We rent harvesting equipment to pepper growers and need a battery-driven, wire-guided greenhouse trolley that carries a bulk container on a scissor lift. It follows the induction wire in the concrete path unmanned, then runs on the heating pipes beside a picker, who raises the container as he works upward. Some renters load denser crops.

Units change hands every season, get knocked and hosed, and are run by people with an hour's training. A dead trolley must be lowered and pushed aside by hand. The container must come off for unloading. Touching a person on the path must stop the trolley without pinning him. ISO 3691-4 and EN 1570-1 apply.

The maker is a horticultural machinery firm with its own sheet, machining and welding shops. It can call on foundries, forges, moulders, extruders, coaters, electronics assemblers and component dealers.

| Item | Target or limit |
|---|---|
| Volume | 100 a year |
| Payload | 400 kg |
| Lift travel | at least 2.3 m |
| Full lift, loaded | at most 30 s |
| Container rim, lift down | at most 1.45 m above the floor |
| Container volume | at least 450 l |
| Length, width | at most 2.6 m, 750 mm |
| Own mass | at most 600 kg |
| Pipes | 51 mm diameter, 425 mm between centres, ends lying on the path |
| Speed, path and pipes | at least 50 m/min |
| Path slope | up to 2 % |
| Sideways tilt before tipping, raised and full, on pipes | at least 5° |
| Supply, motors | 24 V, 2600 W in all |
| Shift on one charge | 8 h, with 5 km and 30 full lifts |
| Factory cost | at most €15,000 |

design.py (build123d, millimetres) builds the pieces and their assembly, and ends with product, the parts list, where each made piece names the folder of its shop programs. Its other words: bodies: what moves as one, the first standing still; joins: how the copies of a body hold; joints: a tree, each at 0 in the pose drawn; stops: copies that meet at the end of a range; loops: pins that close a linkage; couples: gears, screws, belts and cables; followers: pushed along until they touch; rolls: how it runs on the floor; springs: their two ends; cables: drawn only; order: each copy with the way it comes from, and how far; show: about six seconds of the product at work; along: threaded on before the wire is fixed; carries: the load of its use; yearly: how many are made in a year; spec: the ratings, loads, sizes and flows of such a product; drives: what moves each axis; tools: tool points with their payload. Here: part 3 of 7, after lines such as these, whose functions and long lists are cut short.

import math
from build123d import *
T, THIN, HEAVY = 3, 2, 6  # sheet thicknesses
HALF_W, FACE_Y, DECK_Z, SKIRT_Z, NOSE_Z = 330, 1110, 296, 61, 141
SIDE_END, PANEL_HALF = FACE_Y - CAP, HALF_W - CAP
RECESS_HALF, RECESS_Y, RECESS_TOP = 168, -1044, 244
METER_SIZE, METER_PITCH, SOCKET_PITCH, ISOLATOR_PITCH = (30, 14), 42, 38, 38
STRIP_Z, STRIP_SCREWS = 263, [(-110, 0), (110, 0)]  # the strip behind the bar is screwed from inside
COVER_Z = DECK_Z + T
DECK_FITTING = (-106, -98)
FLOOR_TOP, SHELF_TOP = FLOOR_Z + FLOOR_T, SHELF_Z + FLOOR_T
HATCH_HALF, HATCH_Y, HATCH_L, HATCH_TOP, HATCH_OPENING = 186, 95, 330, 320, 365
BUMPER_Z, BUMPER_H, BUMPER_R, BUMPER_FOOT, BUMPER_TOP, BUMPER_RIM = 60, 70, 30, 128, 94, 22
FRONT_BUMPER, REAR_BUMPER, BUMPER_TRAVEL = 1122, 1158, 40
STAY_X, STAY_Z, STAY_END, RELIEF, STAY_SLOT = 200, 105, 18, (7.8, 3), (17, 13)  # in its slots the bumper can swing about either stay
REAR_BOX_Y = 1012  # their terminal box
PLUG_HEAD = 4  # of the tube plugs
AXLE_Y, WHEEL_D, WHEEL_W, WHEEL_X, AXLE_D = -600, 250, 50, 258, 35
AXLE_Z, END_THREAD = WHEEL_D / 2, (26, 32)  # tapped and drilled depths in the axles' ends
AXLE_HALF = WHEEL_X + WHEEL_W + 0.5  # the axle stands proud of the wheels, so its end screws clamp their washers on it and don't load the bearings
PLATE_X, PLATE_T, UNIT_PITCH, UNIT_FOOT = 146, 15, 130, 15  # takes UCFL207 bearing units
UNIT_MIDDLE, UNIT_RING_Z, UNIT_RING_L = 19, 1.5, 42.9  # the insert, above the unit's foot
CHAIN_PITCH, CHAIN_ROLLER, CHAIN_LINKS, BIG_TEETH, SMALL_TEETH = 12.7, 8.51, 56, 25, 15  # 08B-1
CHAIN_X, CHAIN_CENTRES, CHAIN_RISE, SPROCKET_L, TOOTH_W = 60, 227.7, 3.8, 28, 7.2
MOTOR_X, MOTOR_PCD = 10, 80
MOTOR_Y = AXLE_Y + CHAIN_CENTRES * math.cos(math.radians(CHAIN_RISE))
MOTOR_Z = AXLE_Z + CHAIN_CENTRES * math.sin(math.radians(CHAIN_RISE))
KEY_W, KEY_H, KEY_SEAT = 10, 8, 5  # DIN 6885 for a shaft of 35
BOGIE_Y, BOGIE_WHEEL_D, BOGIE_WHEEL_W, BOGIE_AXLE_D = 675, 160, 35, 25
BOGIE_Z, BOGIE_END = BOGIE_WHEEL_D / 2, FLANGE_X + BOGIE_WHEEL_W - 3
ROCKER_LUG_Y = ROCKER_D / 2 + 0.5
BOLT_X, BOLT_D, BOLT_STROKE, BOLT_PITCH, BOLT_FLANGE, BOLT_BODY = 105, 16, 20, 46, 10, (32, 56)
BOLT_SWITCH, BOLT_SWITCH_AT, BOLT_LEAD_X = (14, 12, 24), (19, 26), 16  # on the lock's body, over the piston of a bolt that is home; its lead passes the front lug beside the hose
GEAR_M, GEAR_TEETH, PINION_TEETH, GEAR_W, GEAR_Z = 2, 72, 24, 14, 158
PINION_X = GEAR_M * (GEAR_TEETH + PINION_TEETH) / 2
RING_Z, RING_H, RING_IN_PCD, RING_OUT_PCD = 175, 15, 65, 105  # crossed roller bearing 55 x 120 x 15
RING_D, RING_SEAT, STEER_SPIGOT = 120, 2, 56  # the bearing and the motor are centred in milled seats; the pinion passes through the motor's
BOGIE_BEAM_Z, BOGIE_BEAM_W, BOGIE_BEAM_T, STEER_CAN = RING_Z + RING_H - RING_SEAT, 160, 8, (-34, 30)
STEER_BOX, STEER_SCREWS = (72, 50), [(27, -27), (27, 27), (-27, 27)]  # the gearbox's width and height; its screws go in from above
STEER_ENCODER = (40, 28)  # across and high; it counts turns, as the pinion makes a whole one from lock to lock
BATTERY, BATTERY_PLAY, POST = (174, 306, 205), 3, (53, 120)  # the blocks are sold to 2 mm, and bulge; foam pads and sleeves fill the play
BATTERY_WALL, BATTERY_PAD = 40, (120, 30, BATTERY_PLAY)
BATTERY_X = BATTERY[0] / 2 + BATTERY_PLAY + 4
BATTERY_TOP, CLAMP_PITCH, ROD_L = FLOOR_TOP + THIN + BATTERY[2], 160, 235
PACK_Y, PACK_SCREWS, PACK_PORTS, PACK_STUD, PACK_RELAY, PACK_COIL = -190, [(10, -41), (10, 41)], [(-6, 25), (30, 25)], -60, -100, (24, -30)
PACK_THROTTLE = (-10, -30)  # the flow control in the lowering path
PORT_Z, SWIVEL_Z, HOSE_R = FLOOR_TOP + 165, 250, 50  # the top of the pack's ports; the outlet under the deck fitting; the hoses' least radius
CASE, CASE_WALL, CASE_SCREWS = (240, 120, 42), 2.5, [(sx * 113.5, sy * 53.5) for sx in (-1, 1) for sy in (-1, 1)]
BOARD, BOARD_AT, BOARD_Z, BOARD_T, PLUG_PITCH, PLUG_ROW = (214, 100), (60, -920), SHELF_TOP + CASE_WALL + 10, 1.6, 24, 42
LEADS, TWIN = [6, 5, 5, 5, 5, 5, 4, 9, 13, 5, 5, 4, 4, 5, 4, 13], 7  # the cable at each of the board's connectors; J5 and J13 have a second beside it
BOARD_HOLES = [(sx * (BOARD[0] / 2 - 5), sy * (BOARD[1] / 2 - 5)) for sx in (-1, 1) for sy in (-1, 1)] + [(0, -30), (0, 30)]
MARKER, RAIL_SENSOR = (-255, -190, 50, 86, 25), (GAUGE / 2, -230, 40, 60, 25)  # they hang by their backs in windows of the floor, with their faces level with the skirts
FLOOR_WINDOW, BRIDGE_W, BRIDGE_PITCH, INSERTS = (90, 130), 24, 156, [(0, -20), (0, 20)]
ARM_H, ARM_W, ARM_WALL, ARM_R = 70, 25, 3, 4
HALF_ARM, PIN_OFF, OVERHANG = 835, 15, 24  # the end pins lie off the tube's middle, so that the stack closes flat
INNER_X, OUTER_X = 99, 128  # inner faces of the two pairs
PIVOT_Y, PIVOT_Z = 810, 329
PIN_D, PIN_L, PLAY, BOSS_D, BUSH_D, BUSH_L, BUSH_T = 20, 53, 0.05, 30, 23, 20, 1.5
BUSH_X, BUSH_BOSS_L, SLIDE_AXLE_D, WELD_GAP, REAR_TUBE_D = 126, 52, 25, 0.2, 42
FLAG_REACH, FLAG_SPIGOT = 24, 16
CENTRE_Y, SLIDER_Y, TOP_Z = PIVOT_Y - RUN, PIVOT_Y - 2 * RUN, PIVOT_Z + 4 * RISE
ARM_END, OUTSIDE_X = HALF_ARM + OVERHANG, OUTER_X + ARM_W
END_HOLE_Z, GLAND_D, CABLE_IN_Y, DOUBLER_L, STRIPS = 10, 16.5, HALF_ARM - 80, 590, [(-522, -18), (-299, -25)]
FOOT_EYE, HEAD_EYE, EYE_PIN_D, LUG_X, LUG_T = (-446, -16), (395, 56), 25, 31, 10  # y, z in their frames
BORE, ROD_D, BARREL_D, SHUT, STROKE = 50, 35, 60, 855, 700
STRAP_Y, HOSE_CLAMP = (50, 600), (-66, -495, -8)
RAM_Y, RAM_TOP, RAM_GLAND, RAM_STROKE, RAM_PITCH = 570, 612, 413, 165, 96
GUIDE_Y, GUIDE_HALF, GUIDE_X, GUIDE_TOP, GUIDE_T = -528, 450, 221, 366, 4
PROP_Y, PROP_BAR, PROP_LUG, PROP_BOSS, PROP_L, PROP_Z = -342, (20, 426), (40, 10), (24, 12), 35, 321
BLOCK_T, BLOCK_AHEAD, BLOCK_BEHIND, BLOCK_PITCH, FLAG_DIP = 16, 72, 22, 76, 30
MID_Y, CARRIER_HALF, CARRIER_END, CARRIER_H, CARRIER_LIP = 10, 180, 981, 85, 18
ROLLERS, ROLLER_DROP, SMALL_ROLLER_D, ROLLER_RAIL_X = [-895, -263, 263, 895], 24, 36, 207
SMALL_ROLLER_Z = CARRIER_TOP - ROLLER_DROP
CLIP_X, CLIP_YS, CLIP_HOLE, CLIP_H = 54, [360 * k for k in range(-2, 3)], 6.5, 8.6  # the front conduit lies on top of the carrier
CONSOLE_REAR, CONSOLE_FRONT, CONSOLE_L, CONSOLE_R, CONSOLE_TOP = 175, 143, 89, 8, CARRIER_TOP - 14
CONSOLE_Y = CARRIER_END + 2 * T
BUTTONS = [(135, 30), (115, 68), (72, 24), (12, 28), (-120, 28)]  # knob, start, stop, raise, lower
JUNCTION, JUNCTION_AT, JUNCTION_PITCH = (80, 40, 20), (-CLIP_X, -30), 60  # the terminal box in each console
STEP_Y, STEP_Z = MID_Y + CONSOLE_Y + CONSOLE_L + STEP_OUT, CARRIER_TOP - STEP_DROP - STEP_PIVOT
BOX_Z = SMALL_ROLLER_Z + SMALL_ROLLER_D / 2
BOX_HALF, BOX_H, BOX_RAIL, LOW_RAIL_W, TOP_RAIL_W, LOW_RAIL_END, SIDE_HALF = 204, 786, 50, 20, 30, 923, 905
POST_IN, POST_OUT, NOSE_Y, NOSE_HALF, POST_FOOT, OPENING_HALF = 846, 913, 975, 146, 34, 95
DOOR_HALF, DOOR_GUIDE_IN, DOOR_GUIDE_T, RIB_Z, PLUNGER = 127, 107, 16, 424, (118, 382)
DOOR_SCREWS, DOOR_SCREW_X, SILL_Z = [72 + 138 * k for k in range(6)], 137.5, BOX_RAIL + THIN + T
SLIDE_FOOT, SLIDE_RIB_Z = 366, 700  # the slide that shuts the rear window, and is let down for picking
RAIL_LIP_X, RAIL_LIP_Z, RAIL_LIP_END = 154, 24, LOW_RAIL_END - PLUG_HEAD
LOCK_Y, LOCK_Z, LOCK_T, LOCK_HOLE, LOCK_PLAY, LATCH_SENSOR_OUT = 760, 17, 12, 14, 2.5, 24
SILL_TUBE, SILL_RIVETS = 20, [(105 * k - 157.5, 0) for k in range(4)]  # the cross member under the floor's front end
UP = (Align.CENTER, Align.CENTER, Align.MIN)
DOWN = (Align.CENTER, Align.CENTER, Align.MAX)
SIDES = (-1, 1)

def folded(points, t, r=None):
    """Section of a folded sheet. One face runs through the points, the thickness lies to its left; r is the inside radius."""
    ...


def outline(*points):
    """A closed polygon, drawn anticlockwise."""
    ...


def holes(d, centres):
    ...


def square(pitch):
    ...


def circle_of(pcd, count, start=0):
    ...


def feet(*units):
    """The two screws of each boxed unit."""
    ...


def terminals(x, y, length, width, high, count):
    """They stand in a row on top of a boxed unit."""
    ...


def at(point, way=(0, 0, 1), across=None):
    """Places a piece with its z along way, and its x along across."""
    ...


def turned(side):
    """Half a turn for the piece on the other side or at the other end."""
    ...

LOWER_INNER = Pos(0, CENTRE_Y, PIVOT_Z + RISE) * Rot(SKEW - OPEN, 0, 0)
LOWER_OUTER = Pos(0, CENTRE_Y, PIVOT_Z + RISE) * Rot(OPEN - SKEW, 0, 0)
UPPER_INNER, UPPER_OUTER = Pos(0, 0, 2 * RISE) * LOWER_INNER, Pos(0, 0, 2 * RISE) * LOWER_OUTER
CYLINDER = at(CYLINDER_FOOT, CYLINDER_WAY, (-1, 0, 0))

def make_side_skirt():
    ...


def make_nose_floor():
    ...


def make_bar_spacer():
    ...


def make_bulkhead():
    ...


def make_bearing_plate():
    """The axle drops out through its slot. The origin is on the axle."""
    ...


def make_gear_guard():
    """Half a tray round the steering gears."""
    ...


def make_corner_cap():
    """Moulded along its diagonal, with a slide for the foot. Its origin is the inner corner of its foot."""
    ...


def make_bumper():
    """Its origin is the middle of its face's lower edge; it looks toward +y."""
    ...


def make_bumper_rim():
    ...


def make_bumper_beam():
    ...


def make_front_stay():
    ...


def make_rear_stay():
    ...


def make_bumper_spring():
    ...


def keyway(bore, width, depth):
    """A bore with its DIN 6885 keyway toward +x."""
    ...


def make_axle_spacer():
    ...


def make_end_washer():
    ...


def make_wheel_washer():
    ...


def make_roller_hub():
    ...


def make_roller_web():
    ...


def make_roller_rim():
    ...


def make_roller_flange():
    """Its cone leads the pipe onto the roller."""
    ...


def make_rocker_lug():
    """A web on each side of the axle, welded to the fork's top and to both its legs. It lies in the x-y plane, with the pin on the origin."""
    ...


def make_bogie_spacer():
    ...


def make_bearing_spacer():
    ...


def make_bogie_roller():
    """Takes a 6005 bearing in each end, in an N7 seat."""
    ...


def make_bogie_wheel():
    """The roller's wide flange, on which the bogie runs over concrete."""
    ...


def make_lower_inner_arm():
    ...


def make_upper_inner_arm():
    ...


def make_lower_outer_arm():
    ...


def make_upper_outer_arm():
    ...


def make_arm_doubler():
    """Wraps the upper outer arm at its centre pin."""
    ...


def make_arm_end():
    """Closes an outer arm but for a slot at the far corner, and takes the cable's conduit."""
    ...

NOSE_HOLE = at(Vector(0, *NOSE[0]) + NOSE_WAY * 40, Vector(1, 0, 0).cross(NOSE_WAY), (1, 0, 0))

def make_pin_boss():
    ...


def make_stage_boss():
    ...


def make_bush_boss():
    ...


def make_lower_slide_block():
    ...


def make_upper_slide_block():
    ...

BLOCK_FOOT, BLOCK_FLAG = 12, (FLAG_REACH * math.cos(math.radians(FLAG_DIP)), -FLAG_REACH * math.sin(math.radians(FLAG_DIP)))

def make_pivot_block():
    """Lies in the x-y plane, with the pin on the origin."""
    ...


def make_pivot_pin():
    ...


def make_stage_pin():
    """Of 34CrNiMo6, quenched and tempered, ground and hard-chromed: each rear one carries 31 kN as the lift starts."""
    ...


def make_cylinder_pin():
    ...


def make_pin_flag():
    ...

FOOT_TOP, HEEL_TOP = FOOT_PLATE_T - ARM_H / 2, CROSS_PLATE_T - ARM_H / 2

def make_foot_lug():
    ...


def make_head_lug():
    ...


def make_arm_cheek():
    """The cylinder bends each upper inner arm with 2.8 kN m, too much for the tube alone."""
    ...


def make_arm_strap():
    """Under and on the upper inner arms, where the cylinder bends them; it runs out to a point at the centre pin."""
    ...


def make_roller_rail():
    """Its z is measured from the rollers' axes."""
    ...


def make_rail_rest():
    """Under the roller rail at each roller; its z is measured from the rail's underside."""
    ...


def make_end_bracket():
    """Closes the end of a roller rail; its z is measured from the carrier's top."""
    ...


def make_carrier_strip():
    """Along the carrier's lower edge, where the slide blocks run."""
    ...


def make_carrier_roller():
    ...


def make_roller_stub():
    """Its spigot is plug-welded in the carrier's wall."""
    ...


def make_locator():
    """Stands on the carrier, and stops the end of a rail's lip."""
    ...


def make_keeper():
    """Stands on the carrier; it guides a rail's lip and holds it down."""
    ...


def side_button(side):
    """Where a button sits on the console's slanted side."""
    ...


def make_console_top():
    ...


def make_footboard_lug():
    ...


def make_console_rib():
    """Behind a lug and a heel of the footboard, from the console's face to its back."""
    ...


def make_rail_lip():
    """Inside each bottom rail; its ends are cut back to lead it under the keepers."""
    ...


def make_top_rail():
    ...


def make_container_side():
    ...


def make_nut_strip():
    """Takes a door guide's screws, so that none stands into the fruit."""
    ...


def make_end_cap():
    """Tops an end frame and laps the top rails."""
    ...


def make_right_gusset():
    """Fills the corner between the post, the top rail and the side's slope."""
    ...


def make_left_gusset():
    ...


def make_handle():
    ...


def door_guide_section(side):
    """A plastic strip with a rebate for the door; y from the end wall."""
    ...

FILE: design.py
def door_guide(side):
    with BuildPart() as guide:
        extrude(Plane.XY.offset(BOX_RAIL + THIN) * outline(*door_guide_section(side)), BOX_H - BOX_RAIL - THIN)
        with Locations(*[at((side * DOOR_SCREW_X, DOOR_GUIDE_T, z), (0, 1, 0)) for z in DOOR_SCREWS]):
            CounterSinkHole(2.25, 4.5, counter_sink_angle=90)
    return guide.part


def make_door_guide():
    return door_guide(1)


def make_latch_guide():
    with BuildPart() as guide:
        add(door_guide(-1))
        extrude(Plane.XZ * holes(10, [(-PLUNGER[0], PLUNGER[1])]), -DOOR_GUIDE_T, mode=Mode.SUBTRACT)
    return guide.part


def make_door():
    """The plunger locks it shut, and again when it is raised."""
    with BuildPart() as door:
        with BuildSketch(Plane.XZ):
            with Locations((0, SILL_Z)):
                RectangleRounded(2 * DOOR_HALF, BOX_H - SILL_Z, 3, align=(Align.CENTER, Align.MIN))
            add(holes(7, [(-PLUNGER[0], PLUNGER[1] - lift) for lift in (0, 300)]), mode=Mode.SUBTRACT)
        extrude(amount=-THIN)
    return door.part


def make_rear_slide():
    """It hangs on the plunger's pin over the rear window, or stands on the sill."""
    with BuildPart() as slide:
        with BuildSketch(Plane.XZ):
            with Locations((0, SLIDE_FOOT)):
                RectangleRounded(2 * DOOR_HALF, BOX_H - SLIDE_FOOT, 3, align=(Align.CENTER, Align.MIN))
            add(holes(7, [(-PLUNGER[0], PLUNGER[1] - 1 + drop) for drop in (0, SLIDE_FOOT - SILL_Z)]), mode=Mode.SUBTRACT)
        extrude(amount=-THIN)
    return slide.part


def make_door_rib():
    with BuildPart() as rib:
        extrude(Plane.YZ * folded([(30, -19), (30, 0), (0, 0), (0, -19)], THIN), 97, both=True)
        fillet(rib.edges().filter_by(Axis.Y).group_by(Axis.Z)[0], 6)
    return rib.part


# ---------------------------------------------------------------- bought parts, drawn simply to their sizes
def make_button_screw(d, length):
    """ISO 7380."""
    head, high, key = {3: (5.7, 1.65, 2), 4: (7.6, 2.2, 2.5), 5: (9.5, 2.75, 3), 6: (10.5, 3.3, 4), 8: (14, 4.4, 5), 10: (17.5, 5.5, 6)}[d]
    with BuildPart() as screw:
        revolve(Plane.XZ * outline((0, -length), (d / 2, -length), (d / 2, 0), (head / 2, 0), (head / 2, 0.15 * high), (0.42 * head, 0.6 * high), (0.26 * head, high), (0, high)), Axis.Z)
        with BuildSketch(Plane.XY.offset(high)):
            RegularPolygon(key / 2, 6, major_radius=False)
        extrude(amount=-0.6 * high, mode=Mode.SUBTRACT)
    return screw.part


def make_cap_screw(d, length):
    """ISO 4762."""
    head, key = {5: (8.5, 4), 6: (10, 5), 8: (13, 6)}[d]
    with BuildPart() as screw:
        Cylinder(d / 2, length, align=DOWN)
        Cylinder(head / 2, d, align=UP)
        with BuildSketch(Plane.XY.offset(d)):
            RegularPolygon(key / 2, 6, major_radius=False)
        extrude(amount=-0.55 * d, mode=Mode.SUBTRACT)
    return screw.part


def make_countersunk_screw(d, length):
    """ISO 10642."""
    with BuildPart() as screw:
        revolve(Plane.XZ * outline((0, -length), (d / 2, -length), (d / 2, -0.62 * d), (1.12 * d, 0), (0, 0)), Axis.Z)
        with BuildSketch():
            RegularPolygon(0.32 * d, 6, major_radius=False)
        extrude(amount=-0.4 * d, mode=Mode.SUBTRACT)
    return screw.part


def make_hexagon(flats, high, bore=0, shank=(0, 0)):
    """A hexagon bolt, nut or standoff."""
    with BuildPart() as hexagon:
        with BuildSketch():
            RegularPolygon(flats / 2, 6, major_radius=False)
        extrude(amount=high)
        if shank[0]:
            Cylinder(shank[0] / 2, shank[1], align=DOWN)
        if bore:
            Cylinder(bore / 2, high, align=UP, mode=Mode.SUBTRACT)
    return hexagon.part


def make_round(*steps, bore=0):
    """A stack of (diameter, from z, to z): washers, rods, rings, plugs and the like."""
    with BuildPart() as stack:
        for d, low, high in steps:
            with Locations((0, 0, low)):
                Cylinder(d / 2, high - low, align=UP)
        if bore:
            Hole(bore / 2)
    return stack.part


def make_snap_in(d, panel, bore, *head, shut=False):
    """A plug, bushing or gland whose barb snaps behind a panel; its head is a stack of (diameter, from z, to z)."""
    with BuildPart() as body:
        add(make_round((d, -panel - 4, 0), *head))
        with Locations((0, 0, -panel - 0.1)):
            Cone(d / 2, d / 2 + 0.4, 3, align=DOWN)
        add(make_round((bore, -panel - 4, 0 if shut else head[-1][2])), mode=Mode.SUBTRACT)
    return body.part


def make_tube_plug(a, b, r, wall):
    """Ribbed, for a tube of a x b with corners of r; a round one has r = a / 2."""
    deep, rib = 13, 1.2
    with BuildPart() as plug:
        ribs = [(wall, -deep * k / 4.6, 0.9, Mode.ADD) for k in range(1, 5)]
        for inset, z, high, mode in [(0, 0, PLUG_HEAD, Mode.ADD), (wall + rib, -deep, deep, Mode.ADD), *ribs, (wall + rib + 1.6, -deep, deep, Mode.SUBTRACT)]:
            with BuildSketch(Plane.XY.offset(z)):
                Circle(r - inset) if 2 * r == a else RectangleRounded(a - 2 * inset, b - 2 * inset, max(r - inset, 0.5))
            extrude(amount=high, mode=mode)
        fillet(plug.edges().group_by(Axis.Z)[-1], 1.6)
    return plug.part


def make_grommet(w, h, r, wall, skin=1.5, lip=1.5):
    """Lines a cable's way through a wall."""
    with BuildPart() as grommet:
        for grow, z, high, mode in ((lip, -skin, skin, Mode.ADD), (0, 0, wall, Mode.ADD), (lip, wall, skin, Mode.ADD), (-skin, -skin, wall + 2 * skin, Mode.SUBTRACT)):
            with BuildSketch(Plane.XY.offset(z)):
                RectangleRounded(w + 2 * grow, h + 2 * grow, r + grow) if 2 * r < h else SlotOverall(w + 2 * grow, h + 2 * grow)
            extrude(amount=high, mode=mode)
    return grommet.part


RIVET_4, RIVET_6 = (8.4, 0.59, 1.7, 5.8, 2.45), (13.4, 0.94, 2.7, 9.3, 3.9)  # head, rim, crown, bulb, mandrel


def make_blind_rivet(d, grip, head, rim, crown, bulb, mandrel):
    """As set."""
    with BuildPart() as body:
        with BuildSketch(Plane.XZ):
            with BuildLine():
                Polyline((head / 2, rim), (head / 2, 0), (d / 2, 0), (d / 2, -grip))
                Spline((d / 2, -grip), (bulb / 2, -grip - 0.4 * d), (0.54 * d, -grip - d), tangents=((1, 0), (-0.2, -1)))
                Polyline((0.54 * d, -grip - d), (mandrel / 2, -grip - d), (mandrel / 2, crown))
                ThreePointArc((mandrel / 2, crown), (0.32 * head, rim + 0.72 * (crown - rim)), (head / 2, rim))
            make_face()
        revolve(axis=Axis.Z)
    return body.part


def make_key(width, high, length):
    """DIN 6885 A. It lies along z on a keyway's floor at x = 0."""
    with BuildPart() as key:
        with BuildSketch(Plane.YZ):
            SlotOverall(length, width, rotation=90)
        extrude(amount=high)
    return key.part


def make_bearing_housing():
    """UCFL207."""
    with BuildPart() as housing:
        with BuildSketch():
            Circle(45)
            with Locations(*[(s * UNIT_PITCH / 2, 0) for s in SIDES]):
                Circle(15.5)
            make_hull()
        extrude(amount=UNIT_FOOT)
        fillet(housing.edges().group_by(Axis.Z)[-1], 1.5)
        with Locations((0, 0, UNIT_FOOT)):
            Cone(43, 41.8, 19, align=UP)
        with Locations(Pos(0, 0, 25) * Rot(0, 0, -50) * Rot(0, 90, 0)):  # the grease nipple
            Cylinder(3.5, 49, align=UP)
            Cylinder(2.2, 53, align=UP)
        with Locations((0, 0, UNIT_MIDDLE)):
            Sphere(36.05, mode=Mode.SUBTRACT)  # the insert swivels in this seat
        Box(72.1, 20.6, UNIT_MIDDLE, align=UP, mode=Mode.SUBTRACT)
        Cylinder(39.4, 10, mode=Mode.SUBTRACT)
        extrude(holes(16, [(s * UNIT_PITCH / 2, 0) for s in SIDES]), UNIT_FOOT, mode=Mode.SUBTRACT)
    return housing.part


def make_bearing_seat():
    """The insert's outer ring, with its seals."""
    with BuildPart() as ring:
        Sphere(36)
        Cylinder(72, 20, mode=Mode.INTERSECT)
        Cylinder(23.1, 20, mode=Mode.SUBTRACT)
        with Locations((0, 0, -10), (0, 0, 10)):
            Cylinder(31, 2.4, mode=Mode.SUBTRACT)
    return ring.part


def make_bearing_insert():
    """The inner ring, with its two grub screws."""
    with BuildPart() as ring:
        Cylinder(23.05, UNIT_RING_L, align=UP)
        chamfer(ring.edges().filter_by(GeomType.CIRCLE), 0.6)
        Hole(AXLE_D / 2)
        for turn in (-100, 20):
            side = Pos(0, 0, UNIT_RING_L - 5) * Rot(0, 0, turn) * Pos(23.05, 0, 0) * Rot(0, 90, 0)
            with Locations(side):
                Cylinder(3, 1.6, mode=Mode.SUBTRACT)
            with BuildSketch(Plane(side)):
                RegularPolygon(1.5, 6, major_radius=False)
            extrude(amount=-3, mode=Mode.SUBTRACT)
    return ring.part

def make_sprocket(teeth, bore, hub, key):
    """08B-1, with the teeth about z = 0, the hub toward +z, and a roller's seat and the keyway on +x."""
    pitch = CHAIN_PITCH / 2 / math.sin(math.pi / teeth)
    seat = 0.51 * CHAIN_ROLLER
    with BuildPart() as sprocket:
        with BuildSketch(Plane.XY.offset(-TOOTH_W / 2)):
            Circle(pitch + 2.6)
            with PolarLocations(pitch, teeth):
                Circle(seat, mode=Mode.SUBTRACT)
                add(outline((-1.7, -4), (4, -6), (4, 6), (-1.7, 4)), mode=Mode.SUBTRACT)
        extrude(amount=TOOTH_W)
        Cylinder(hub / 2, SPROCKET_L - TOOTH_W / 2, align=UP)
        extrude(keyway(bore, *key), SPROCKET_L, both=True, mode=Mode.SUBTRACT)
        extrude(Plane.YZ * holes(6, [(0, SPROCKET_L / 2)]), hub, mode=Mode.SUBTRACT)
    return sprocket.part


BIG_R, SMALL_R = (CHAIN_PITCH / 2 / math.sin(math.pi / n) for n in (BIG_TEETH, SMALL_TEETH))
CHAIN_LEAN = math.degrees(math.asin((BIG_R - SMALL_R) / CHAIN_CENTRES))
CHAIN_RUN = CHAIN_CENTRES * math.cos(math.radians(CHAIN_LEAN)) / CHAIN_PITCH  # in pitches
BIG_PHASE, SMALL_PHASE = 90 - CHAIN_LEAN, 90 - CHAIN_LEAN - (math.ceil(CHAIN_RUN) - CHAIN_RUN) * 360 / SMALL_TEETH


def make_chain():
    """08B-1, round the big sprocket on the origin and the small one on +x."""
    wrap, far = SMALL_TEETH * (0.5 - CHAIN_LEAN / 180), Vector(CHAIN_CENTRES, 0)
    spoke = lambda r, angle: Vector(r, 0).rotate(Axis.Z, angle)

    def pin_at(s):
        if s < CHAIN_RUN:
            return spoke(BIG_R, BIG_PHASE) + spoke(s * CHAIN_PITCH, -CHAIN_LEAN)
        if s < CHAIN_RUN + wrap:
            return far + spoke(SMALL_R, BIG_PHASE - (s - CHAIN_RUN) * 360 / SMALL_TEETH)
        if s < 2 * CHAIN_RUN + wrap:
            return far + spoke(SMALL_R, -BIG_PHASE) - spoke((s - CHAIN_RUN - wrap) * CHAIN_PITCH, CHAIN_LEAN)
        return spoke(BIG_R, BIG_PHASE + (CHAIN_LINKS - s) * 360 / BIG_TEETH)

    pins = [pin_at(s) for s in range(CHAIN_LINKS)]
    links = [Location((p + q) / 2, math.degrees(math.atan2(q.Y - p.Y, q.X - p.X))) for p, q in zip(pins, pins[1:] + pins[:1])]
    with BuildPart() as chain:
        for z, which in ((3.9, 0), (5.7, 1), (-5.5, 0), (-7.3, 1)):  # inner and outer plates
            with BuildSketch(Plane.XY.offset(z)):
                with Locations(*links[which::2]):
                    SlotCenterToCenter(CHAIN_PITCH, 11.8)
            extrude(amount=1.6)
        extrude(holes(CHAIN_ROLLER, pins), 3.9, both=True)
        extrude(holes(4.45, pins), 8.5, both=True)
    return chain.part


def make_tyre():
    with BuildPart() as tyre:
        Cylinder(WHEEL_D / 2, WHEEL_W, align=UP)
        fillet(tyre.edges().filter_by(GeomType.CIRCLE), 4)
        Hole(WHEEL_D / 2 - 11)
    return tyre.part


def make_wheel_centre(keyed):
    rim = WHEEL_D / 2 - 11
    with BuildPart() as centre:
        Cylinder(rim, WHEEL_W, align=UP)
        for z, inward in ((0, 1), (WHEEL_W, -1)):
            revolve(Plane.XZ * outline((36, z), (40, z + inward * 20), (rim - 14, z + inward * 20), (rim - 10, z)), Axis.Z, mode=Mode.SUBTRACT)
        with Locations((0, 0, WHEEL_W / 2)):
            with PolarLocations(70, 6):
                Box(70, 6, WHEEL_W - 16)  # ribs
        if keyed:
            extrude(keyway(AXLE_D + PLAY, KEY_W, 3.3), WHEEL_W, mode=Mode.SUBTRACT)
        else:
            Hole(21.55)
            with Locations((0, 0, 0), (0, 0, WHEEL_W - 1)):
                Cylinder(40, 1, align=UP, mode=Mode.SUBTRACT)
    return centre.part


BRAKE_LEVER = (64, -224)  # where its Bowden cable ends


def make_drive_motor():
    """Gearbox, motor, brake and encoder in line; its face is on z = 0 and its shaft points to +z."""
    with BuildPart() as motor:
        add(make_round((50, 0, 4), (100, -65, 0), (92, -72, -65), (102, -205, -72), (88, -240, -205), (56, -255, -240)))
        with Locations((0, 58, -170)):
            Box(50, 24, 60)  # terminal box
        with Locations((0, BRAKE_LEVER[0] - 8, BRAKE_LEVER[1])):
            Box(44, 36, 18)  # the brake's hand release, with its switch
        Cylinder(10.05, 60, mode=Mode.SUBTRACT)
        extrude(holes(6, circle_of(MOTOR_PCD, 4, 45)), -16, mode=Mode.SUBTRACT)
    return motor.part


def make_motor_shaft(d, length, key, key_z):
    with BuildPart() as shaft:
        add(make_round((d - PLAY, -25, length)))
        with Locations((d / 2 - key[0] * 0.6, 0, key_z)):
            add(make_key(key[0] - PLAY, key[0], key[1]))
    return shaft.part


def make_steering_motor():
    """A worm gearmotor that stands on z = 0, with its shaft down and its encoder on top."""
    with BuildPart() as motor:
        Box(STEER_BOX[0], *STEER_BOX, align=UP)
        fillet(motor.edges().filter_by(Axis.Z), 6)
        Cylinder(STEER_ENCODER[0] / 2, STEER_BOX[1] + STEER_ENCODER[1], align=UP)
        extrude(Plane.YZ * holes(52, [STEER_CAN]), -170)
        Cylinder((STEER_SPIGOT - PLAY) / 2, 3, align=DOWN)
        Cylinder(7.05, 60, mode=Mode.SUBTRACT)
        extrude(holes(6.6, STEER_SCREWS), STEER_BOX[1], mode=Mode.SUBTRACT)
    return motor.part


def slewing_track(r):
    """The V that the crossed rollers run in."""
    return [(r, 0), (r, RING_H / 2 - 4.24), (r + 4.24, RING_H / 2), (r, RING_H / 2 + 4.24), (r, RING_H)]


def make_slewing_outer_ring():
    with BuildPart() as ring:
        revolve(Plane.XZ * outline(*slewing_track(42.75), (RING_D / 2, RING_H), (RING_D / 2, 0)), Axis.Z)
        chamfer(ring.edges().filter_by(GeomType.CIRCLE).group_by(SortBy.RADIUS)[-1], 0.75)
        with Locations(*[(x, y, RING_H) for x, y in circle_of(RING_OUT_PCD, 8)]):
            CounterBoreHole(2.75, 4.75, 5.4)
    return ring.part


def make_slewing_inner_ring():
    with BuildPart() as ring:
        track = slewing_track(42.5)[1:-1]
        revolve(Plane.XZ * outline((27.5, 0), (42.25, 0), (42.25, track[0][1]), *track, (42.25, track[-1][1]), (42.25, RING_H), (27.5, RING_H)), Axis.Z)
        chamfer(ring.edges().filter_by(GeomType.CIRCLE).group_by(SortBy.RADIUS)[0], 0.75)
        extrude(holes(5, circle_of(RING_IN_PCD, 8)), RING_H, mode=Mode.SUBTRACT)
    return ring.part


def make_block(size, tapped, d, depth):
    """A potted housing that hangs under z = 0, with tapped inserts."""
    with BuildPart() as block:
        Box(*size, align=DOWN)
        fillet(block.edges().filter_by(Axis.Z), 3)
        extrude(holes(d, tapped), -depth, mode=Mode.SUBTRACT)
    return block.part


def make_boxed_unit(unit):
    """A driver, contactor or sensor in its case, with two feet."""
    _, _, length, width, high, count = unit
    with BuildPart() as case:
        Box(length - 24, width, high, align=UP)
        fillet(case.edges().filter_by(Axis.Z), 3)
        Box(length, min(width, 40) - 8, 4, align=UP)
        extrude(holes(5.5, feet((0, 0, length))), 4, mode=Mode.SUBTRACT)
        if count:
            extrude(holes(11, terminals(0, 0, *unit[2:])), high + 8)
    return case.part


def make_floor_sensor(unit):
    """It hangs under z = 0 by the inserts in its back, and its face looks down."""
    return make_block(unit[2:], INSERTS, 5, 10)


def socket(j):
    """The board's connectors: J1 to J8 along its rear edge, J9 to J16 along its front edge."""
    return BOARD_AT[0] + PLUG_PITCH * ((j - 1) % 8 - 3.5), BOARD_AT[1] + (PLUG_ROW if j <= 8 else -PLUG_ROW), BOARD_Z + BOARD_T


def make_board_case():
    """The standoffs' studs hold it on the shelf."""
    (long, wide, high), wall = CASE, CASE_WALL
    with BuildPart() as case:
        with BuildSketch():
            RectangleRounded(long, wide, 6)
        extrude(amount=high)
        with BuildSketch(Plane.XY.offset(wall)):
            RectangleRounded(long - 2 * wall, wide - 2 * wall, 6 - wall)
            add(holes(9, CASE_SCREWS), mode=Mode.SUBTRACT)
        extrude(amount=high, mode=Mode.SUBTRACT)
        extrude(Plane.XY.offset(high) * holes(4, CASE_SCREWS), -14, mode=Mode.SUBTRACT)
        extrude(holes(3.4, BOARD_HOLES), wall, mode=Mode.SUBTRACT)
    return case.part


def make_case_lid():
    """A membrane grommet seals round each cable; these and the gasket aren't drawn"""
    with BuildPart() as lid:
        with BuildSketch():
            RectangleRounded(*CASE[:2], 6)
            add(holes(4.5, CASE_SCREWS), mode=Mode.SUBTRACT)
            for j, d, aside in [(j, d, 0) for j, d in enumerate(LEADS, 1)] + [(5, 4, TWIN), (13, 4, TWIN)]:
                add(holes(d + 0.4, [(socket(j)[0] - BOARD_AT[0] - aside, socket(j)[1] - BOARD_AT[1])]), mode=Mode.SUBTRACT)
        extrude(amount=T)
    return lid.part


def make_battery():
    with BuildPart() as battery:
        Box(*BATTERY, align=UP)
        fillet(battery.edges(), 4)
        with Locations(*[(POST[0], s * POST[1], BATTERY[2]) for s in SIDES]):
            Cylinder(9, 20, align=UP)
        with Locations(*[(-20, 48 * k - 120, BATTERY[2]) for k in range(6)]):
            Cylinder(11, 4, align=UP)
    return battery.part


def make_battery_pad():
    with BuildPart() as pad:
        Box(*BATTERY_PAD, align=UP)
    return pad.part


def make_terminal_cover():
    """A rubber boot, stretched over a battery's post; the cable leaves along +x."""
    with BuildPart() as boot:
        Cylinder(13, 24, align=UP)
        fillet(boot.edges().group_by(Axis.Z)[-1], 3)
        extrude(Plane.YZ * holes(14, [(0, 12)]), 25)
        Cylinder(8.7, 20, align=UP, mode=Mode.SUBTRACT)
        extrude(Plane.YZ * holes(8.4, [(0, 12)]), 25, mode=Mode.SUBTRACT)
    return boot.part


def make_power_pack():
    """Motor with its contactor, valve block with the lowering solenoid, and tank; it stands on its block."""
    with BuildPart() as pack:
        with Locations((10, 0, 0)):
            Box(80, 120, 135, align=UP)
        extrude(Plane.YZ * holes(114, [(0, 72)]), -180)
        with BuildSketch(Plane.YZ.offset(50)):
            with Locations((0, 75)):
                RectangleRounded(170, 140, 25)
        extrude(amount=130)
        with Locations((PACK_RELAY, 0, 122)):
            Cylinder(24, 45, align=UP)  # contactor
        with Locations((PACK_STUD, 0, 122)):
            Cylinder(5, 32, align=UP)  # the motor's minus
        with Locations((*PACK_COIL, 135)):
            Cylinder(18, 50, align=UP)  # solenoid
        with Locations((*PACK_THROTTLE, 135)):
            add(make_hexagon(22, 14))  # flow control cartridge
        with Locations((120, 0, 140)):
            Cylinder(16, 25, align=UP)  # filler and breather
        with Locations(*[(x, y, 135) for x, y in PACK_PORTS]):
            Cylinder(10, PORT_Z - FLOOR_TOP - 135, align=UP)
        extrude(Plane.XY.offset(PORT_Z - FLOOR_TOP) * holes(13.16, PACK_PORTS), -14, mode=Mode.SUBTRACT)  # G1/4 ports
        extrude(holes(10, PACK_SCREWS), 20, mode=Mode.SUBTRACT)
    return pack.part


PORT, ELBOW = (0, 68, 45), (10, 62)  # the top of the burst valve on the cylinder's foot; the elbow's height and reach


def make_cylinder_barrel():
    """Along z from the foot's eye."""
    gland = 70 + STROKE
    with BuildPart() as barrel:
        add(make_round((BARREL_D, 18, gland + 35)))
        extrude(Plane.YZ * holes(48, [(0, 0)]), LUG_X - 0.5, both=True)
        extrude(Plane.XZ * holes(20, [(0, PORT[2])]), -PORT[1])
        for d, high in ((7, 30), (4.4, 35)):  # the eye's grease nipple
            extrude(Plane.XZ * holes(d, [(0, 0)]), -high)
        extrude(Plane.XZ.offset(-PORT[1]) * holes(13.16, [(0, PORT[2])]), 14, mode=Mode.SUBTRACT)  # G1/4
        add(make_round((BORE, 40, gland), (ROD_D + 0.1, gland, gland + 35)), mode=Mode.SUBTRACT)
        extrude(Plane.YZ * holes(EYE_PIN_D, [(0, 0)]), LUG_X, both=True, mode=Mode.SUBTRACT)
    return barrel.part


def make_cylinder_rod():
    """With its piston; its origin is the head's eye."""
    with BuildPart() as rod:
        add(make_round((ROD_D, 70 - SHUT, 0), (BORE - 0.1, 40 - SHUT, 70 - SHUT)))
        extrude(Plane.YZ * holes(44, [(0, 0)]), LUG_X - 0.5, both=True)
        add(make_round((7, 18, 28), (4.4, 28, 33)))  # the eye's grease nipple
        extrude(Plane.YZ * holes(EYE_PIN_D, [(0, 0)]), LUG_X, both=True, mode=Mode.SUBTRACT)
    return rod.part


def make_hose_elbow(shank):
    """G1/4, with the hose's swivel nut and ferrule toward +x."""
    with BuildPart() as elbow:
        add(make_hexagon(17, ELBOW[0] + 8, shank=(13.16, shank)))
        with Locations(at((0, 0, ELBOW[0]), (1, 0, 0))):
            add(make_round((11, 0, 36), (19, 16, 28), (16, 32, ELBOW[1])))
    return elbow.part


def make_swivel_elbow():
    """Its nut goes on the deck fitting's tail; the origin is on its outlet, which points to +x."""
    tail = COVER_Z - 36 - SWIVEL_Z
    with BuildPart() as elbow:
        add(make_round((17, -8, tail), (19, tail, tail + 12)))
        with Locations(at((0, 0, 0), (1, 0, 0))):
            add(make_round((11, 0, 36), (16, 32, ELBOW[1])))
        add(make_round((13.16, tail, tail + 12)), mode=Mode.SUBTRACT)
    return elbow.part


def make_hose_clamp():
    """DIN 3015, on its weld plate; the origin is on the hose."""
    low = FOOT_TOP - HOSE_CLAMP[2]
    with BuildPart() as clamp:
        with Locations((0, 0, low)):
            Box(34, 30, -2 * low, align=UP)
        extrude(Plane.XZ * holes(12.4, [(0, 0)]), 15, both=True, mode=Mode.SUBTRACT)
    return clamp.part


def make_conduit_clip():
    """Its foot snaps into the sheet; the conduit lies along y."""
    with BuildPart() as clip:
        add(make_snap_in(CLIP_HOLE, T, 4.5, (12, 0, 2), shut=True))
        with BuildSketch(Plane.XZ):
            with Locations((0, CLIP_H)):
                Circle(8.4)
                Circle(6.7, mode=Mode.SUBTRACT)
                Rectangle(10, 10, align=(Align.CENTER, Align.MIN), mode=Mode.SUBTRACT)
        extrude(amount=5, both=True)
    return clip.part


RAM_PORTS = [(0, -1), (1, 0), (-1, 0)]  # G1/4: from the power pack, from the hand pump's coupling, to the rocker lock
RAM_COLLAR, RAM_PORT, RAM_SENSOR_Z = RAM_GLAND - 28, (35, 194), 222  # the ports' reach and height; with the lift on its pads, the plunger's collar stands before the sensor


def make_ram_barrel():
    floor = RAM_COLLAR - 15 - RAM_STROKE
    with BuildPart() as barrel:
        add(make_round((42, floor - 22, RAM_GLAND), (46, RAM_GLAND - 8, RAM_GLAND)))
        with BuildSketch(Plane.XY.offset(COVER_Z)):
            RectangleRounded(RAM_PITCH + 26, 56, 10)
            add(holes(11, [(s * RAM_PITCH / 2, 0) for s in SIDES]), mode=Mode.SUBTRACT)
        extrude(amount=8)
        for x, y in RAM_PORTS:
            plane = Plane(origin=(0, 0, 0), x_dir=(-y, x, 0), z_dir=(x, y, 0))
            extrude(plane.offset(8) * holes(13.16, [(0, RAM_PORT[1])]), 13, mode=Mode.SUBTRACT)
            extrude(plane * holes(6, [(0, RAM_PORT[1])]), 8, mode=Mode.SUBTRACT)
        extrude(Plane.YZ * holes(12, [(0, RAM_SENSOR_Z)]), -21, mode=Mode.SUBTRACT)  # M12x1 for the sensor
        add(make_round((7, RAM_PORT[1] - 4, floor), (32, floor, RAM_COLLAR), (25.1, RAM_COLLAR, RAM_GLAND)), mode=Mode.SUBTRACT)
    return barrel.part


def make_ram_plunger():
    return make_round((25, RAM_COLLAR, RAM_TOP - 39), (31.9, RAM_COLLAR - 15, RAM_COLLAR)) - make_round((12, RAM_TOP - 61, RAM_TOP))


def make_ram_cap():
    with BuildPart() as cap:
        add(make_round((28, RAM_TOP - 39, RAM_TOP), (12, RAM_TOP - 57, RAM_TOP - 39)))
        fillet(cap.edges().group_by(Axis.Z)[-1], 8)
    return cap.part


def make_lock_body():
    """Its flange lies on the fork's front web at z = 0; the hose's nipple is on its far end."""
    d, long = BOLT_BODY
    with BuildPart() as body:
        with BuildSketch():
            SlotOverall(BOLT_PITCH + 14, d)
            add(holes(6.6, [(s * BOLT_PITCH / 2, 0) for s in SIDES]), mode=Mode.SUBTRACT)
        extrude(amount=BOLT_FLANGE)
        add(make_round((d, 0, long), (10, long, long + 10)))
        with Locations((0, *BOLT_SWITCH_AT)):
            Box(*BOLT_SWITCH)
        add(make_round((BOLT_D + PLAY, 0, 22), (22, 22, 30 + BOLT_STROKE)), mode=Mode.SUBTRACT)
    return body.part


def make_lock_bolt():
    """Drawn pushed in, with its piston; drawn back, its tip lies within the web."""
    tip = -HEAVY - BOLT_STROKE + 0.5
    with BuildPart() as bolt:
        add(make_round((BOLT_D, tip + 8, 22), (21.9, 22, 30)))
        with Locations((0, 0, tip)):
            Cone(BOLT_D / 2 - 3, BOLT_D / 2, 8, align=UP)
    return bolt.part


def make_button(top, high):
    """The head of a 22 mm panel switch, on the panel's face at z = 0."""
    with BuildPart() as button:
        add(make_round((22, -14, 0), (29.5, 0, 4), (min(top, 22), 4, high - 6), (top, high - 6, high)) if high > 10 else make_round((22, -14, high), (29.5, 0, 4)))
        fillet(button.edges().group_by(Axis.Z)[-1], 2)
    return button.part


def make_selector():
    with BuildPart() as selector:
        add(make_round((22, -14, 8), (29.5, 0, 5)))
        Box(8, 26, 24, align=UP)
        fillet(selector.edges().group_by(Axis.Z)[-1], 2)
    return selector.part


def make_contact_block():
    """With its fixing ring, which bears on the panel's back at z = 0."""
    with BuildPart() as block:
        Cylinder(14.5, 8, align=DOWN)
        with Locations((0, 0, -8)):
            Box(26, 26, 28, align=DOWN)
        Cylinder(11, 14, align=DOWN, mode=Mode.SUBTRACT)
    return block.part


def make_meter():
    with BuildPart() as meter:
        Box(*METER_SIZE, 30, align=DOWN)
        Box(METER_PITCH + 8, METER_SIZE[1] + 5, 3, align=UP)
        extrude(holes(3.4, [(s * METER_PITCH / 2, 0) for s in SIDES]), 3, mode=Mode.SUBTRACT)
        with Locations((0, 0, 3)):
            Box(METER_SIZE[0] - 4, METER_SIZE[1] - 5, 1, align=DOWN, mode=Mode.SUBTRACT)
    return meter.part


def make_socket():
    """With its sprung lid shut."""
    with BuildPart() as socket:
        with BuildSketch():
            RectangleRounded(SOCKET_PITCH + 12, SOCKET_PITCH + 12, 5)
            add(holes(4.5, square(SOCKET_PITCH)), mode=Mode.SUBTRACT)
        extrude(amount=5)
        add(make_round((34, -25, 0), (42, 5, 34), (44, 34, 40)))
        with Locations((0, 23, 34), (0, -23, 37)):
            Box(14, 8, 6)  # the lid's hinge and its lip
    return socket.part


def make_isolator():
    """Behind the panel, whose back is z = 0."""
    with BuildPart() as body:
        add(make_round((22, 0, 24), (46, -45, 0)))
        with BuildSketch():
            SlotOverall(ISOLATOR_PITCH + 16, 26, rotation=90)
        extrude(amount=-12)
        add(make_round((12.1, 4, 24), (18.6, 6.4, 9.6)), mode=Mode.SUBTRACT)
        with Locations((0, 0, 6.4)):
            Box(3.4, 9.3, 24, align=(Align.CENTER, Align.MIN, Align.MIN), mode=Mode.SUBTRACT)  # the way in for the key's pin
        extrude(holes(6, [(0, s * ISOLATOR_PITCH / 2) for s in SIDES]), -12, mode=Mode.SUBTRACT)
        extrude(Plane.XY.offset(-45) * holes(10, [(s * 13, 0) for s in SIDES]), -18)  # terminal studs
    return body.part


def make_isolator_key():
    with BuildPart() as key:
        add(make_round((12, 4, 42)))
        extrude(Plane.YZ * holes(3, [(0, 8)]), 9)  # its bayonet pin
        with BuildSketch(Plane.YZ) as grip:
            add(outline((14, 40), (14, 64), (-38, 64), (-32, 40)))
            fillet(grip.vertices(), 3)
        extrude(amount=4, both=True)
    return key.part


def make_aerial():
    with BuildPart() as aerial:
        revolve(Plane.XZ * outline((0, -12), (3, -12), (3, 0), (6, 0), (6, 70), (3.8, 90), (3, 138), (0, 140)), Axis.Z)
    return aerial.part


def make_plunger_body():
    with BuildPart() as body:
        add(make_hexagon(13, 6, shank=(10, DOOR_GUIDE_T - T - 0.5)))
        Hole(2.53)
    return body.part


def make_plunger_pin():
    with BuildPart() as plunger:
        add(make_round((5, -DOOR_GUIDE_T - 1.5, 6), (11, 6, 16), (17, 16, 24)))
        fillet(plunger.edges().group_by(Axis.Z)[-1], 2)
    return plunger.part


LATCH_D = 20  # body's thread
LATCH_PITCH = 1.5  # thread pitch, fine
LATCH_PIN = 12  # pin diameter, hardened, -0.02 to -0.05
LATCH_TRAVEL = 12  # the pin stands out by, and draws back by
LATCH_THREAD = 33  # thread length under the hexagon
LATCH_AF = 22  # hexagon across flats
LATCH_HEX = 10  # hexagon height
LATCH_KNOB = 33  # knob diameter
LATCH_KNOBH = 32  # knob height


def make_latch_body():
    with BuildPart() as body:
        Cylinder(LATCH_D / 2, LATCH_THREAD, align=(Align.CENTER, Align.CENTER, Align.MAX))
        chamfer(body.edges().group_by(Axis.Z)[0], 0.6 * LATCH_PITCH)
        with BuildSketch():
            RegularPolygon(LATCH_AF / 2, 6, major_radius=False)
        extrude(amount=LATCH_HEX)
        Cylinder(LATCH_PIN / 2 + 0.03, 4 * LATCH_THREAD, mode=Mode.SUBTRACT)
    return body.part


def make_latch_plunger():
    low, r = LATCH_HEX + 0.3, LATCH_KNOB / 2  # the knob's underside
    with BuildPart() as plunger:
        with Locations((0, 0, -LATCH_THREAD - LATCH_TRAVEL)):
            Cylinder(LATCH_PIN / 2, LATCH_THREAD + LATCH_TRAVEL + low + 1, align=(Align.CENTER, Align.CENTER, Align.MIN))
        chamfer(plunger.edges().group_by(Axis.Z)[0], 0.08 * LATCH_PIN)
        with BuildSketch(Plane.XZ):
            with BuildLine():
                neck = Spline((0.62 * r, low), (0.94 * r, low + 0.55 * LATCH_KNOBH), tangents=((-0.1, 1), (1, 0.9)))
                rim = ThreePointArc(neck @ 1, (r, low + 0.65 * LATCH_KNOBH), (0.93 * r, low + 0.76 * LATCH_KNOBH))
                crown = Spline(rim @ 1, (0, low + LATCH_KNOBH), tangents=((-0.6, 0.5), (-1, 0)))
                Polyline(crown @ 1, (0, low), neck @ 0)
            make_face()
        revolve(axis=Axis.Z)
    return plunger.part


def make_lowering_guide():
    """The end of a Bowden cable, in the panel whose face is z = 0."""
    with BuildPart() as body:
        add(make_hexagon(17, 4, shank=(12, 45)))
        add(make_round((6.06, -35, 4)), mode=Mode.SUBTRACT)
    return body.part


def make_lowering_knob():
    with BuildPart() as knob:
        add(make_round((6, -34, 4), (12, 4, 12), (28, 12, 20)))
        fillet(knob.edges().group_by(Axis.Z)[-1], 3)
    return knob.part


def make_barrel_sensor(d, flats, nose, tail):
    """A threaded sensor with its outer nut, which bears on the panel's face at z = 0."""
    with BuildPart() as sensor:
        add(make_round((d, -tail, nose)))
        add(make_hexagon(flats, 4))
    return sensor.part


def make_signal(high):
    """A horn or lamp for a hole of 30, on the panel's face at z = 0."""
    with BuildPart() as signal:
        add(make_round((30, -30, 0), (42, 0, high)))
        fillet(signal.edges().group_by(Axis.Z)[-1], high / 2)
    return signal.part


# ---------------------------------------------------------------- places
FLIP, BELOW = Rot(180, 0, 0), (0, 0, -1)
CHAIN = at((CHAIN_X, AXLE_Y, AXLE_Z), (1, 0, 0), (0, 1, 0)) * Rot(0, 0, CHAIN_RISE)
AXLE = Pos(-CHAIN_X, 0, 0) * CHAIN * Rot(0, 0, BIG_PHASE)
AXLE_ENDS = [AXLE * FLIP, AXLE]
BIG_SPROCKET, SMALL_SPROCKET = CHAIN * Rot(0, 0, BIG_PHASE) * FLIP, CHAIN * Pos(CHAIN_CENTRES, 0) * Rot(0, 0, SMALL_PHASE) * FLIP
BEARING_UNITS = [at((s * PLATE_X, AXLE_Y, AXLE_Z), (-s, 0, 0), (0, 1, 0)) for s in SIDES]
MOTOR = at((MOTOR_X, MOTOR_Y, MOTOR_Z), (1, 0, 0), (0, 1, 0))
BOGIE = Pos(0, BOGIE_Y, 0)
BOGIE_ENDS = [at((0, BOGIE_Y, BOGIE_Z), (s, 0, 0), (0, 1, 0)) for s in SIDES]
PINION = Pos(PINION_X, BOGIE_Y, GEAR_Z) * Rot(0, 0, 180 / PINION_TEETH)
STEER_Z = BOGIE_BEAM_Z + BOGIE_BEAM_T
ROCKER_PIN = BOGIE * at((0, ROCKER_LUG_Y + HEAVY, BOGIE_Z), (0, 1, 0), (1, 0, 0))
ROCKER_LOCK = BOGIE * at((BOLT_X, -ROCKER_LUG_Y - HEAVY, BOGIE_Z), (0, -1, 0), (1, 0, 0))
FLOOR_SENSORS = [Pos(x, y, SKIRT_Z + high) for x, y, _, _, high in (MARKER, RAIL_SENSOR)]
BRIGHT_STRIP = at((0, -FACE_Y, STRIP_Z), (0, -1, 0), (1, 0, 0))
CORNERS = [Pos(sx * PANEL_HALF, sy * SIDE_END, NOSE_Z + T) * Rot(0, 0, 90 * k) for k, (sx, sy) in enumerate([(1, 1), (-1, 1), (-1, -1), (1, -1)])]
BUMPERS = [turned(-1) * Pos(0, FRONT_BUMPER, BUMPER_Z), Pos(0, REAR_BUMPER, BUMPER_Z)]
CARRIER, CONTAINER = Pos(0, MID_Y, 0), Pos(0, MID_Y, BOX_Z)
CONSOLES = [CARRIER * turned(s) * Pos(0, CONSOLE_Y, CONSOLE_TOP) for s in SIDES]
DOOR_ENDS = [CONTAINER * turned(s) * Pos(0, NOSE_Y, 0) for s in SIDES]
PLUNGERS = [end * at((-PLUNGER[0], DOOR_GUIDE_T, PLUNGER[1]), (0, 1, 0)) for end in DOOR_ENDS]
LATCH = CONTAINER * at((ROLLER_RAIL_X, LOCK_Y, LOCK_Z), (1, 0, 0), (0, 1, 0))
SILL = CONTAINER * Pos(0, SILL_TUBE / 2 - RAIL_LIP_END, BOX_RAIL - SILL_TUBE / 2)
PROP = at((GUIDE_X, PROP_Y, PROP_Z), (1, 0, 0), (0, 1, 0))
STEP = Pos(0, STEP_Y, STEP_Z)
BUTTON_PLACES = [c * Pos(*p) for c in CONSOLES for p in BUTTONS] + [c * side_button(s) for c in CONSOLES for s in SIDES]
MIDDLE, INNER_REAR, INNER_FRONT, OUTER_REAR, OUTER_FRONT = (0, 0), (HALF_ARM, -PIN_OFF), (-HALF_ARM, PIN_OFF), (HALF_ARM, PIN_OFF), (-HALF_ARM, -PIN_OFF)


def pair(frame, x, point, flag=1):
    """Left and right at a frame's pin, looking outward, with x along the arms."""
    return [frame * at((s * x, *point), (s, 0, 0), (0, flag, 0)) for s in SIDES]


def in_recess(point, depth=0):
    return at((point[0], RECESS_Y + depth, point[1]), (0, -1, 0), (1, 0, 0))


def in_rear_panel(point, depth=0):
    return at((point[0], FACE_Y - depth, point[1]), (0, 1, 0), (1, 0, 0))


def on_rear_console(point, depth=0):
    return CONSOLES[1] * at((point[0], CONSOLE_L - depth, point[1]), (0, 1, 0), (1, 0, 0))


def on_rear_back(point, out=0):
    """On the face of the rear console's back that looks under the carrier."""
    return CONSOLES[1] * at((point[0], -T - out, point[1]), (0, -1, 0), (1, 0, 0))


def stay_at(end, side, y):
    """On a bumper's rod, looking into the chassis."""
    return turned(end) * at((side * STAY_X, y, STAY_Z), (0, -1, 0))


PINS = [at((s * OUTSIDE_X, PIVOT_Y, PIVOT_Z), (s, 0, 0), (0, *BLOCK_FLAG)) for s in SIDES]
PINS += pair(LOWER_OUTER, OUTSIDE_X, MIDDLE) + pair(LOWER_OUTER, OUTSIDE_X, OUTER_REAR, -1)
PINS += pair(UPPER_OUTER, OUTSIDE_X + THIN, MIDDLE) + pair(UPPER_OUTER, OUTSIDE_X, OUTER_FRONT) + pair(Pos(), CARRIER_HALF, (PIVOT_Y, TOP_Z), -1)
EYE_PINS = [pair(LOWER_OUTER, LUG_X + LUG_T, FOOT_EYE)[0], pair(UPPER_INNER, LUG_X + LUG_T, HEAD_EYE)[0]]
BUSHES = pair(LOWER_INNER, BUSH_X, INNER_REAR) + pair(UPPER_OUTER, OUTSIDE_X, OUTER_REAR)
STAGE_BUSHES = pair(LOWER_INNER, BUSH_X, MIDDLE) + pair(LOWER_INNER, BUSH_X, INNER_FRONT) + pair(UPPER_INNER, BUSH_X, MIDDLE) + pair(UPPER_INNER, BUSH_X, INNER_REAR)
STAGE_BOSSES = pair(LOWER_OUTER, OUTER_X, MIDDLE) + pair(LOWER_OUTER, OUTER_X, OUTER_REAR) + pair(UPPER_OUTER, OUTER_X, MIDDLE) + pair(UPPER_OUTER, OUTER_X, OUTER_FRONT)
PIN_BOSSES = pair(Pos(), CARRIER_HALF - ARM_W, (PIVOT_Y, TOP_Z))
ROLLER_PLACES = [at((s * CARRIER_HALF, MID_Y + y, SMALL_ROLLER_Z), (s, 0, 0)) for s in SIDES for y in ROLLERS]
POSTS = [(end, side) for end in SIDES for side in SIDES]
INNER_MID, OUTER_MID = INNER_X + ARM_W / 2, OUTER_X + ARM_W / 2
ARM_ENDS = [frame * Pos(s * OUTER_MID, 0, 0) * end for frame in (LOWER_OUTER, UPPER_OUTER) for end in (FLIP, Pos()) for s in SIDES]
NOSES = [frame * Pos(s * INNER_MID, 0, 0) * end for frame in (LOWER_INNER, UPPER_INNER) for end in (Rot(0, 0, 180), Rot(0, 180, 0)) for s in SIDES]
TOP_ENDS = [end * NOSE_HOLE for end in NOSES[4:6] + ARM_ENDS[6:]]
GLANDS = [nose * NOSE_HOLE * Pos(0, 0, THIN) for nose in NOSES[:2]] + [UPPER_OUTER * at((s * OUTER_MID, -ARM_END - THIN, END_HOLE_Z), (0, -1, 0)) for s in SIDES]
JUNCTIONS = [console * at((JUNCTION_AT[0], 0, JUNCTION_AT[1]), (0, -1, 0), (1, 0, 0)) for console in CONSOLES]
JUNCTIONS += [at((0, REAR_BOX_Y, NOSE_Z + T), BELOW, (1, 0, 0))]
JUNCTION_SCREWS = [(s * JUNCTION_PITCH / 2, 0) for s in SIDES]
LONG_FLAGS = range(3, 11)  # the stage pins, whose flags are screwed to an arm
FLAG_PLACES = [place * Pos(FLAG_REACH, 0, T) for place in PINS + EYE_PINS]
BLOCK_SCREWS = [(s * OUTER_MID, PIVOT_Y + k * BLOCK_PITCH / 2) for s, k in POSTS]

END_WASHERS = [end * Pos(0, 0, AXLE_HALF) for end in AXLE_ENDS] + [end * Pos(0, 0, BOGIE_END) for end in BOGIE_ENDS]
HOSE_ELBOW = CYLINDER * at(PORT, (0, 1, 0), (0, 0, -1))
PACK_ELBOWS = [Pos(x, PACK_Y + y, PORT_Z) * Rot(0, 0, turn) for (x, y), turn in zip(PACK_PORTS, (-90, 0))]
SWIVEL = Pos(*DECK_FITTING, SWIVEL_Z) * Rot(0, 0, -90)
POST_X, POST_Y = BATTERY_X + POST[0], HATCH_Y - POST[1]
PAD_Z = FLOOR_TOP + BATTERY_WALL - BATTERY_PAD[1] / 2 - 2
BATTERY_PADS = [at((s * BATTERY_X, HATCH_Y + end * (BATTERY[1] / 2 + BATTERY_PLAY), PAD_Z), (0, -end, 0), (1, 0, 0)) for end, s in POSTS]
BATTERY_PADS += [at((s * (BATTERY_X + BATTERY[0] / 2 + BATTERY_PLAY), HATCH_Y, PAD_Z), (-s, 0, 0), (0, 1, 0)) for s in SIDES]
BOOTS = [Pos(s * POST_X, y, BATTERY_TOP) * Rot(0, 0, turn) for s in SIDES for y, turn in ((POST_Y, -90), (HATCH_Y + POST[1], 90 + 90 * s))]

if __name__ == "__main__":
    # pieces that are used more than once
    skirt, nose_floor, bar_spacer, bulkhead, bearing_plate, beam = make_side_skirt(), make_nose_floor(), make_bar_spacer(), make_bulkhead(), make_bearing_plate(), make_bumper_beam()
    cap, bumper, rim, front_stay, rear_stay, spring = make_corner_cap(), make_bumper(), make_bumper_rim(), make_front_stay(), make_rear_stay(), make_bumper_spring()
    axle_spacer, end_washer, wheel_washer, hub, web, roller_rim, flange = make_axle_spacer(), make_end_washer(), make_wheel_washer(), make_roller_hub(), make_roller_web(), make_roller_rim(), make_roller_flange()
    bogie_spacer, bearing_spacer, bogie_roller, bogie_wheel = make_bogie_spacer(), make_bearing_spacer(), make_bogie_roller(), make_bogie_wheel()
    arms = make_lower_inner_arm(), make_lower_outer_arm(), make_upper_inner_arm(), make_upper_outer_arm()
    doubler, arm_end, pin_boss, stage_boss, bush_boss, cheek = make_arm_doubler(), make_arm_end(), make_pin_boss(), make_stage_boss(), make_bush_boss(), make_arm_cheek()
    lower_block, upper_block, pivot_block, stage_pin, rocker_lug = make_lower_slide_block(), make_upper_slide_block(), make_pivot_block(), make_stage_pin(), make_rocker_lug()
    rail_rest, end_bracket, carrier_strip, keeper, rail_lip = make_rail_rest(), make_end_bracket(), make_carrier_strip(), make_keeper(), make_rail_lip()
    plain_guide, latch_guide, door_rib, plunger_body, plunger_pin = make_door_guide(), make_latch_guide(), make_door_rib(), make_plunger_body(), make_plunger_pin()
    pivot_pin, eye_pin, flag, foot_lug, head_lug, strap = make_pivot_pin(), make_cylinder_pin(), make_pin_flag(), make_foot_lug(), make_head_lug(), make_arm_strap()
    roller_rail, roller, stub, locator, console_top, step_lug = make_roller_rail(), make_carrier_roller(), make_roller_stub(), make_locator(), make_console_top(), make_footboard_lug()
    top_rail, side, end_cap, handle = make_top_rail(), make_container_side(), make_end_cap(), make_handle()
    left_gusset, right_gusset, nut_strip, gear_guard, rib = make_left_gusset(), make_right_gusset(), make_nut_strip(), make_gear_guard(), make_console_rib()
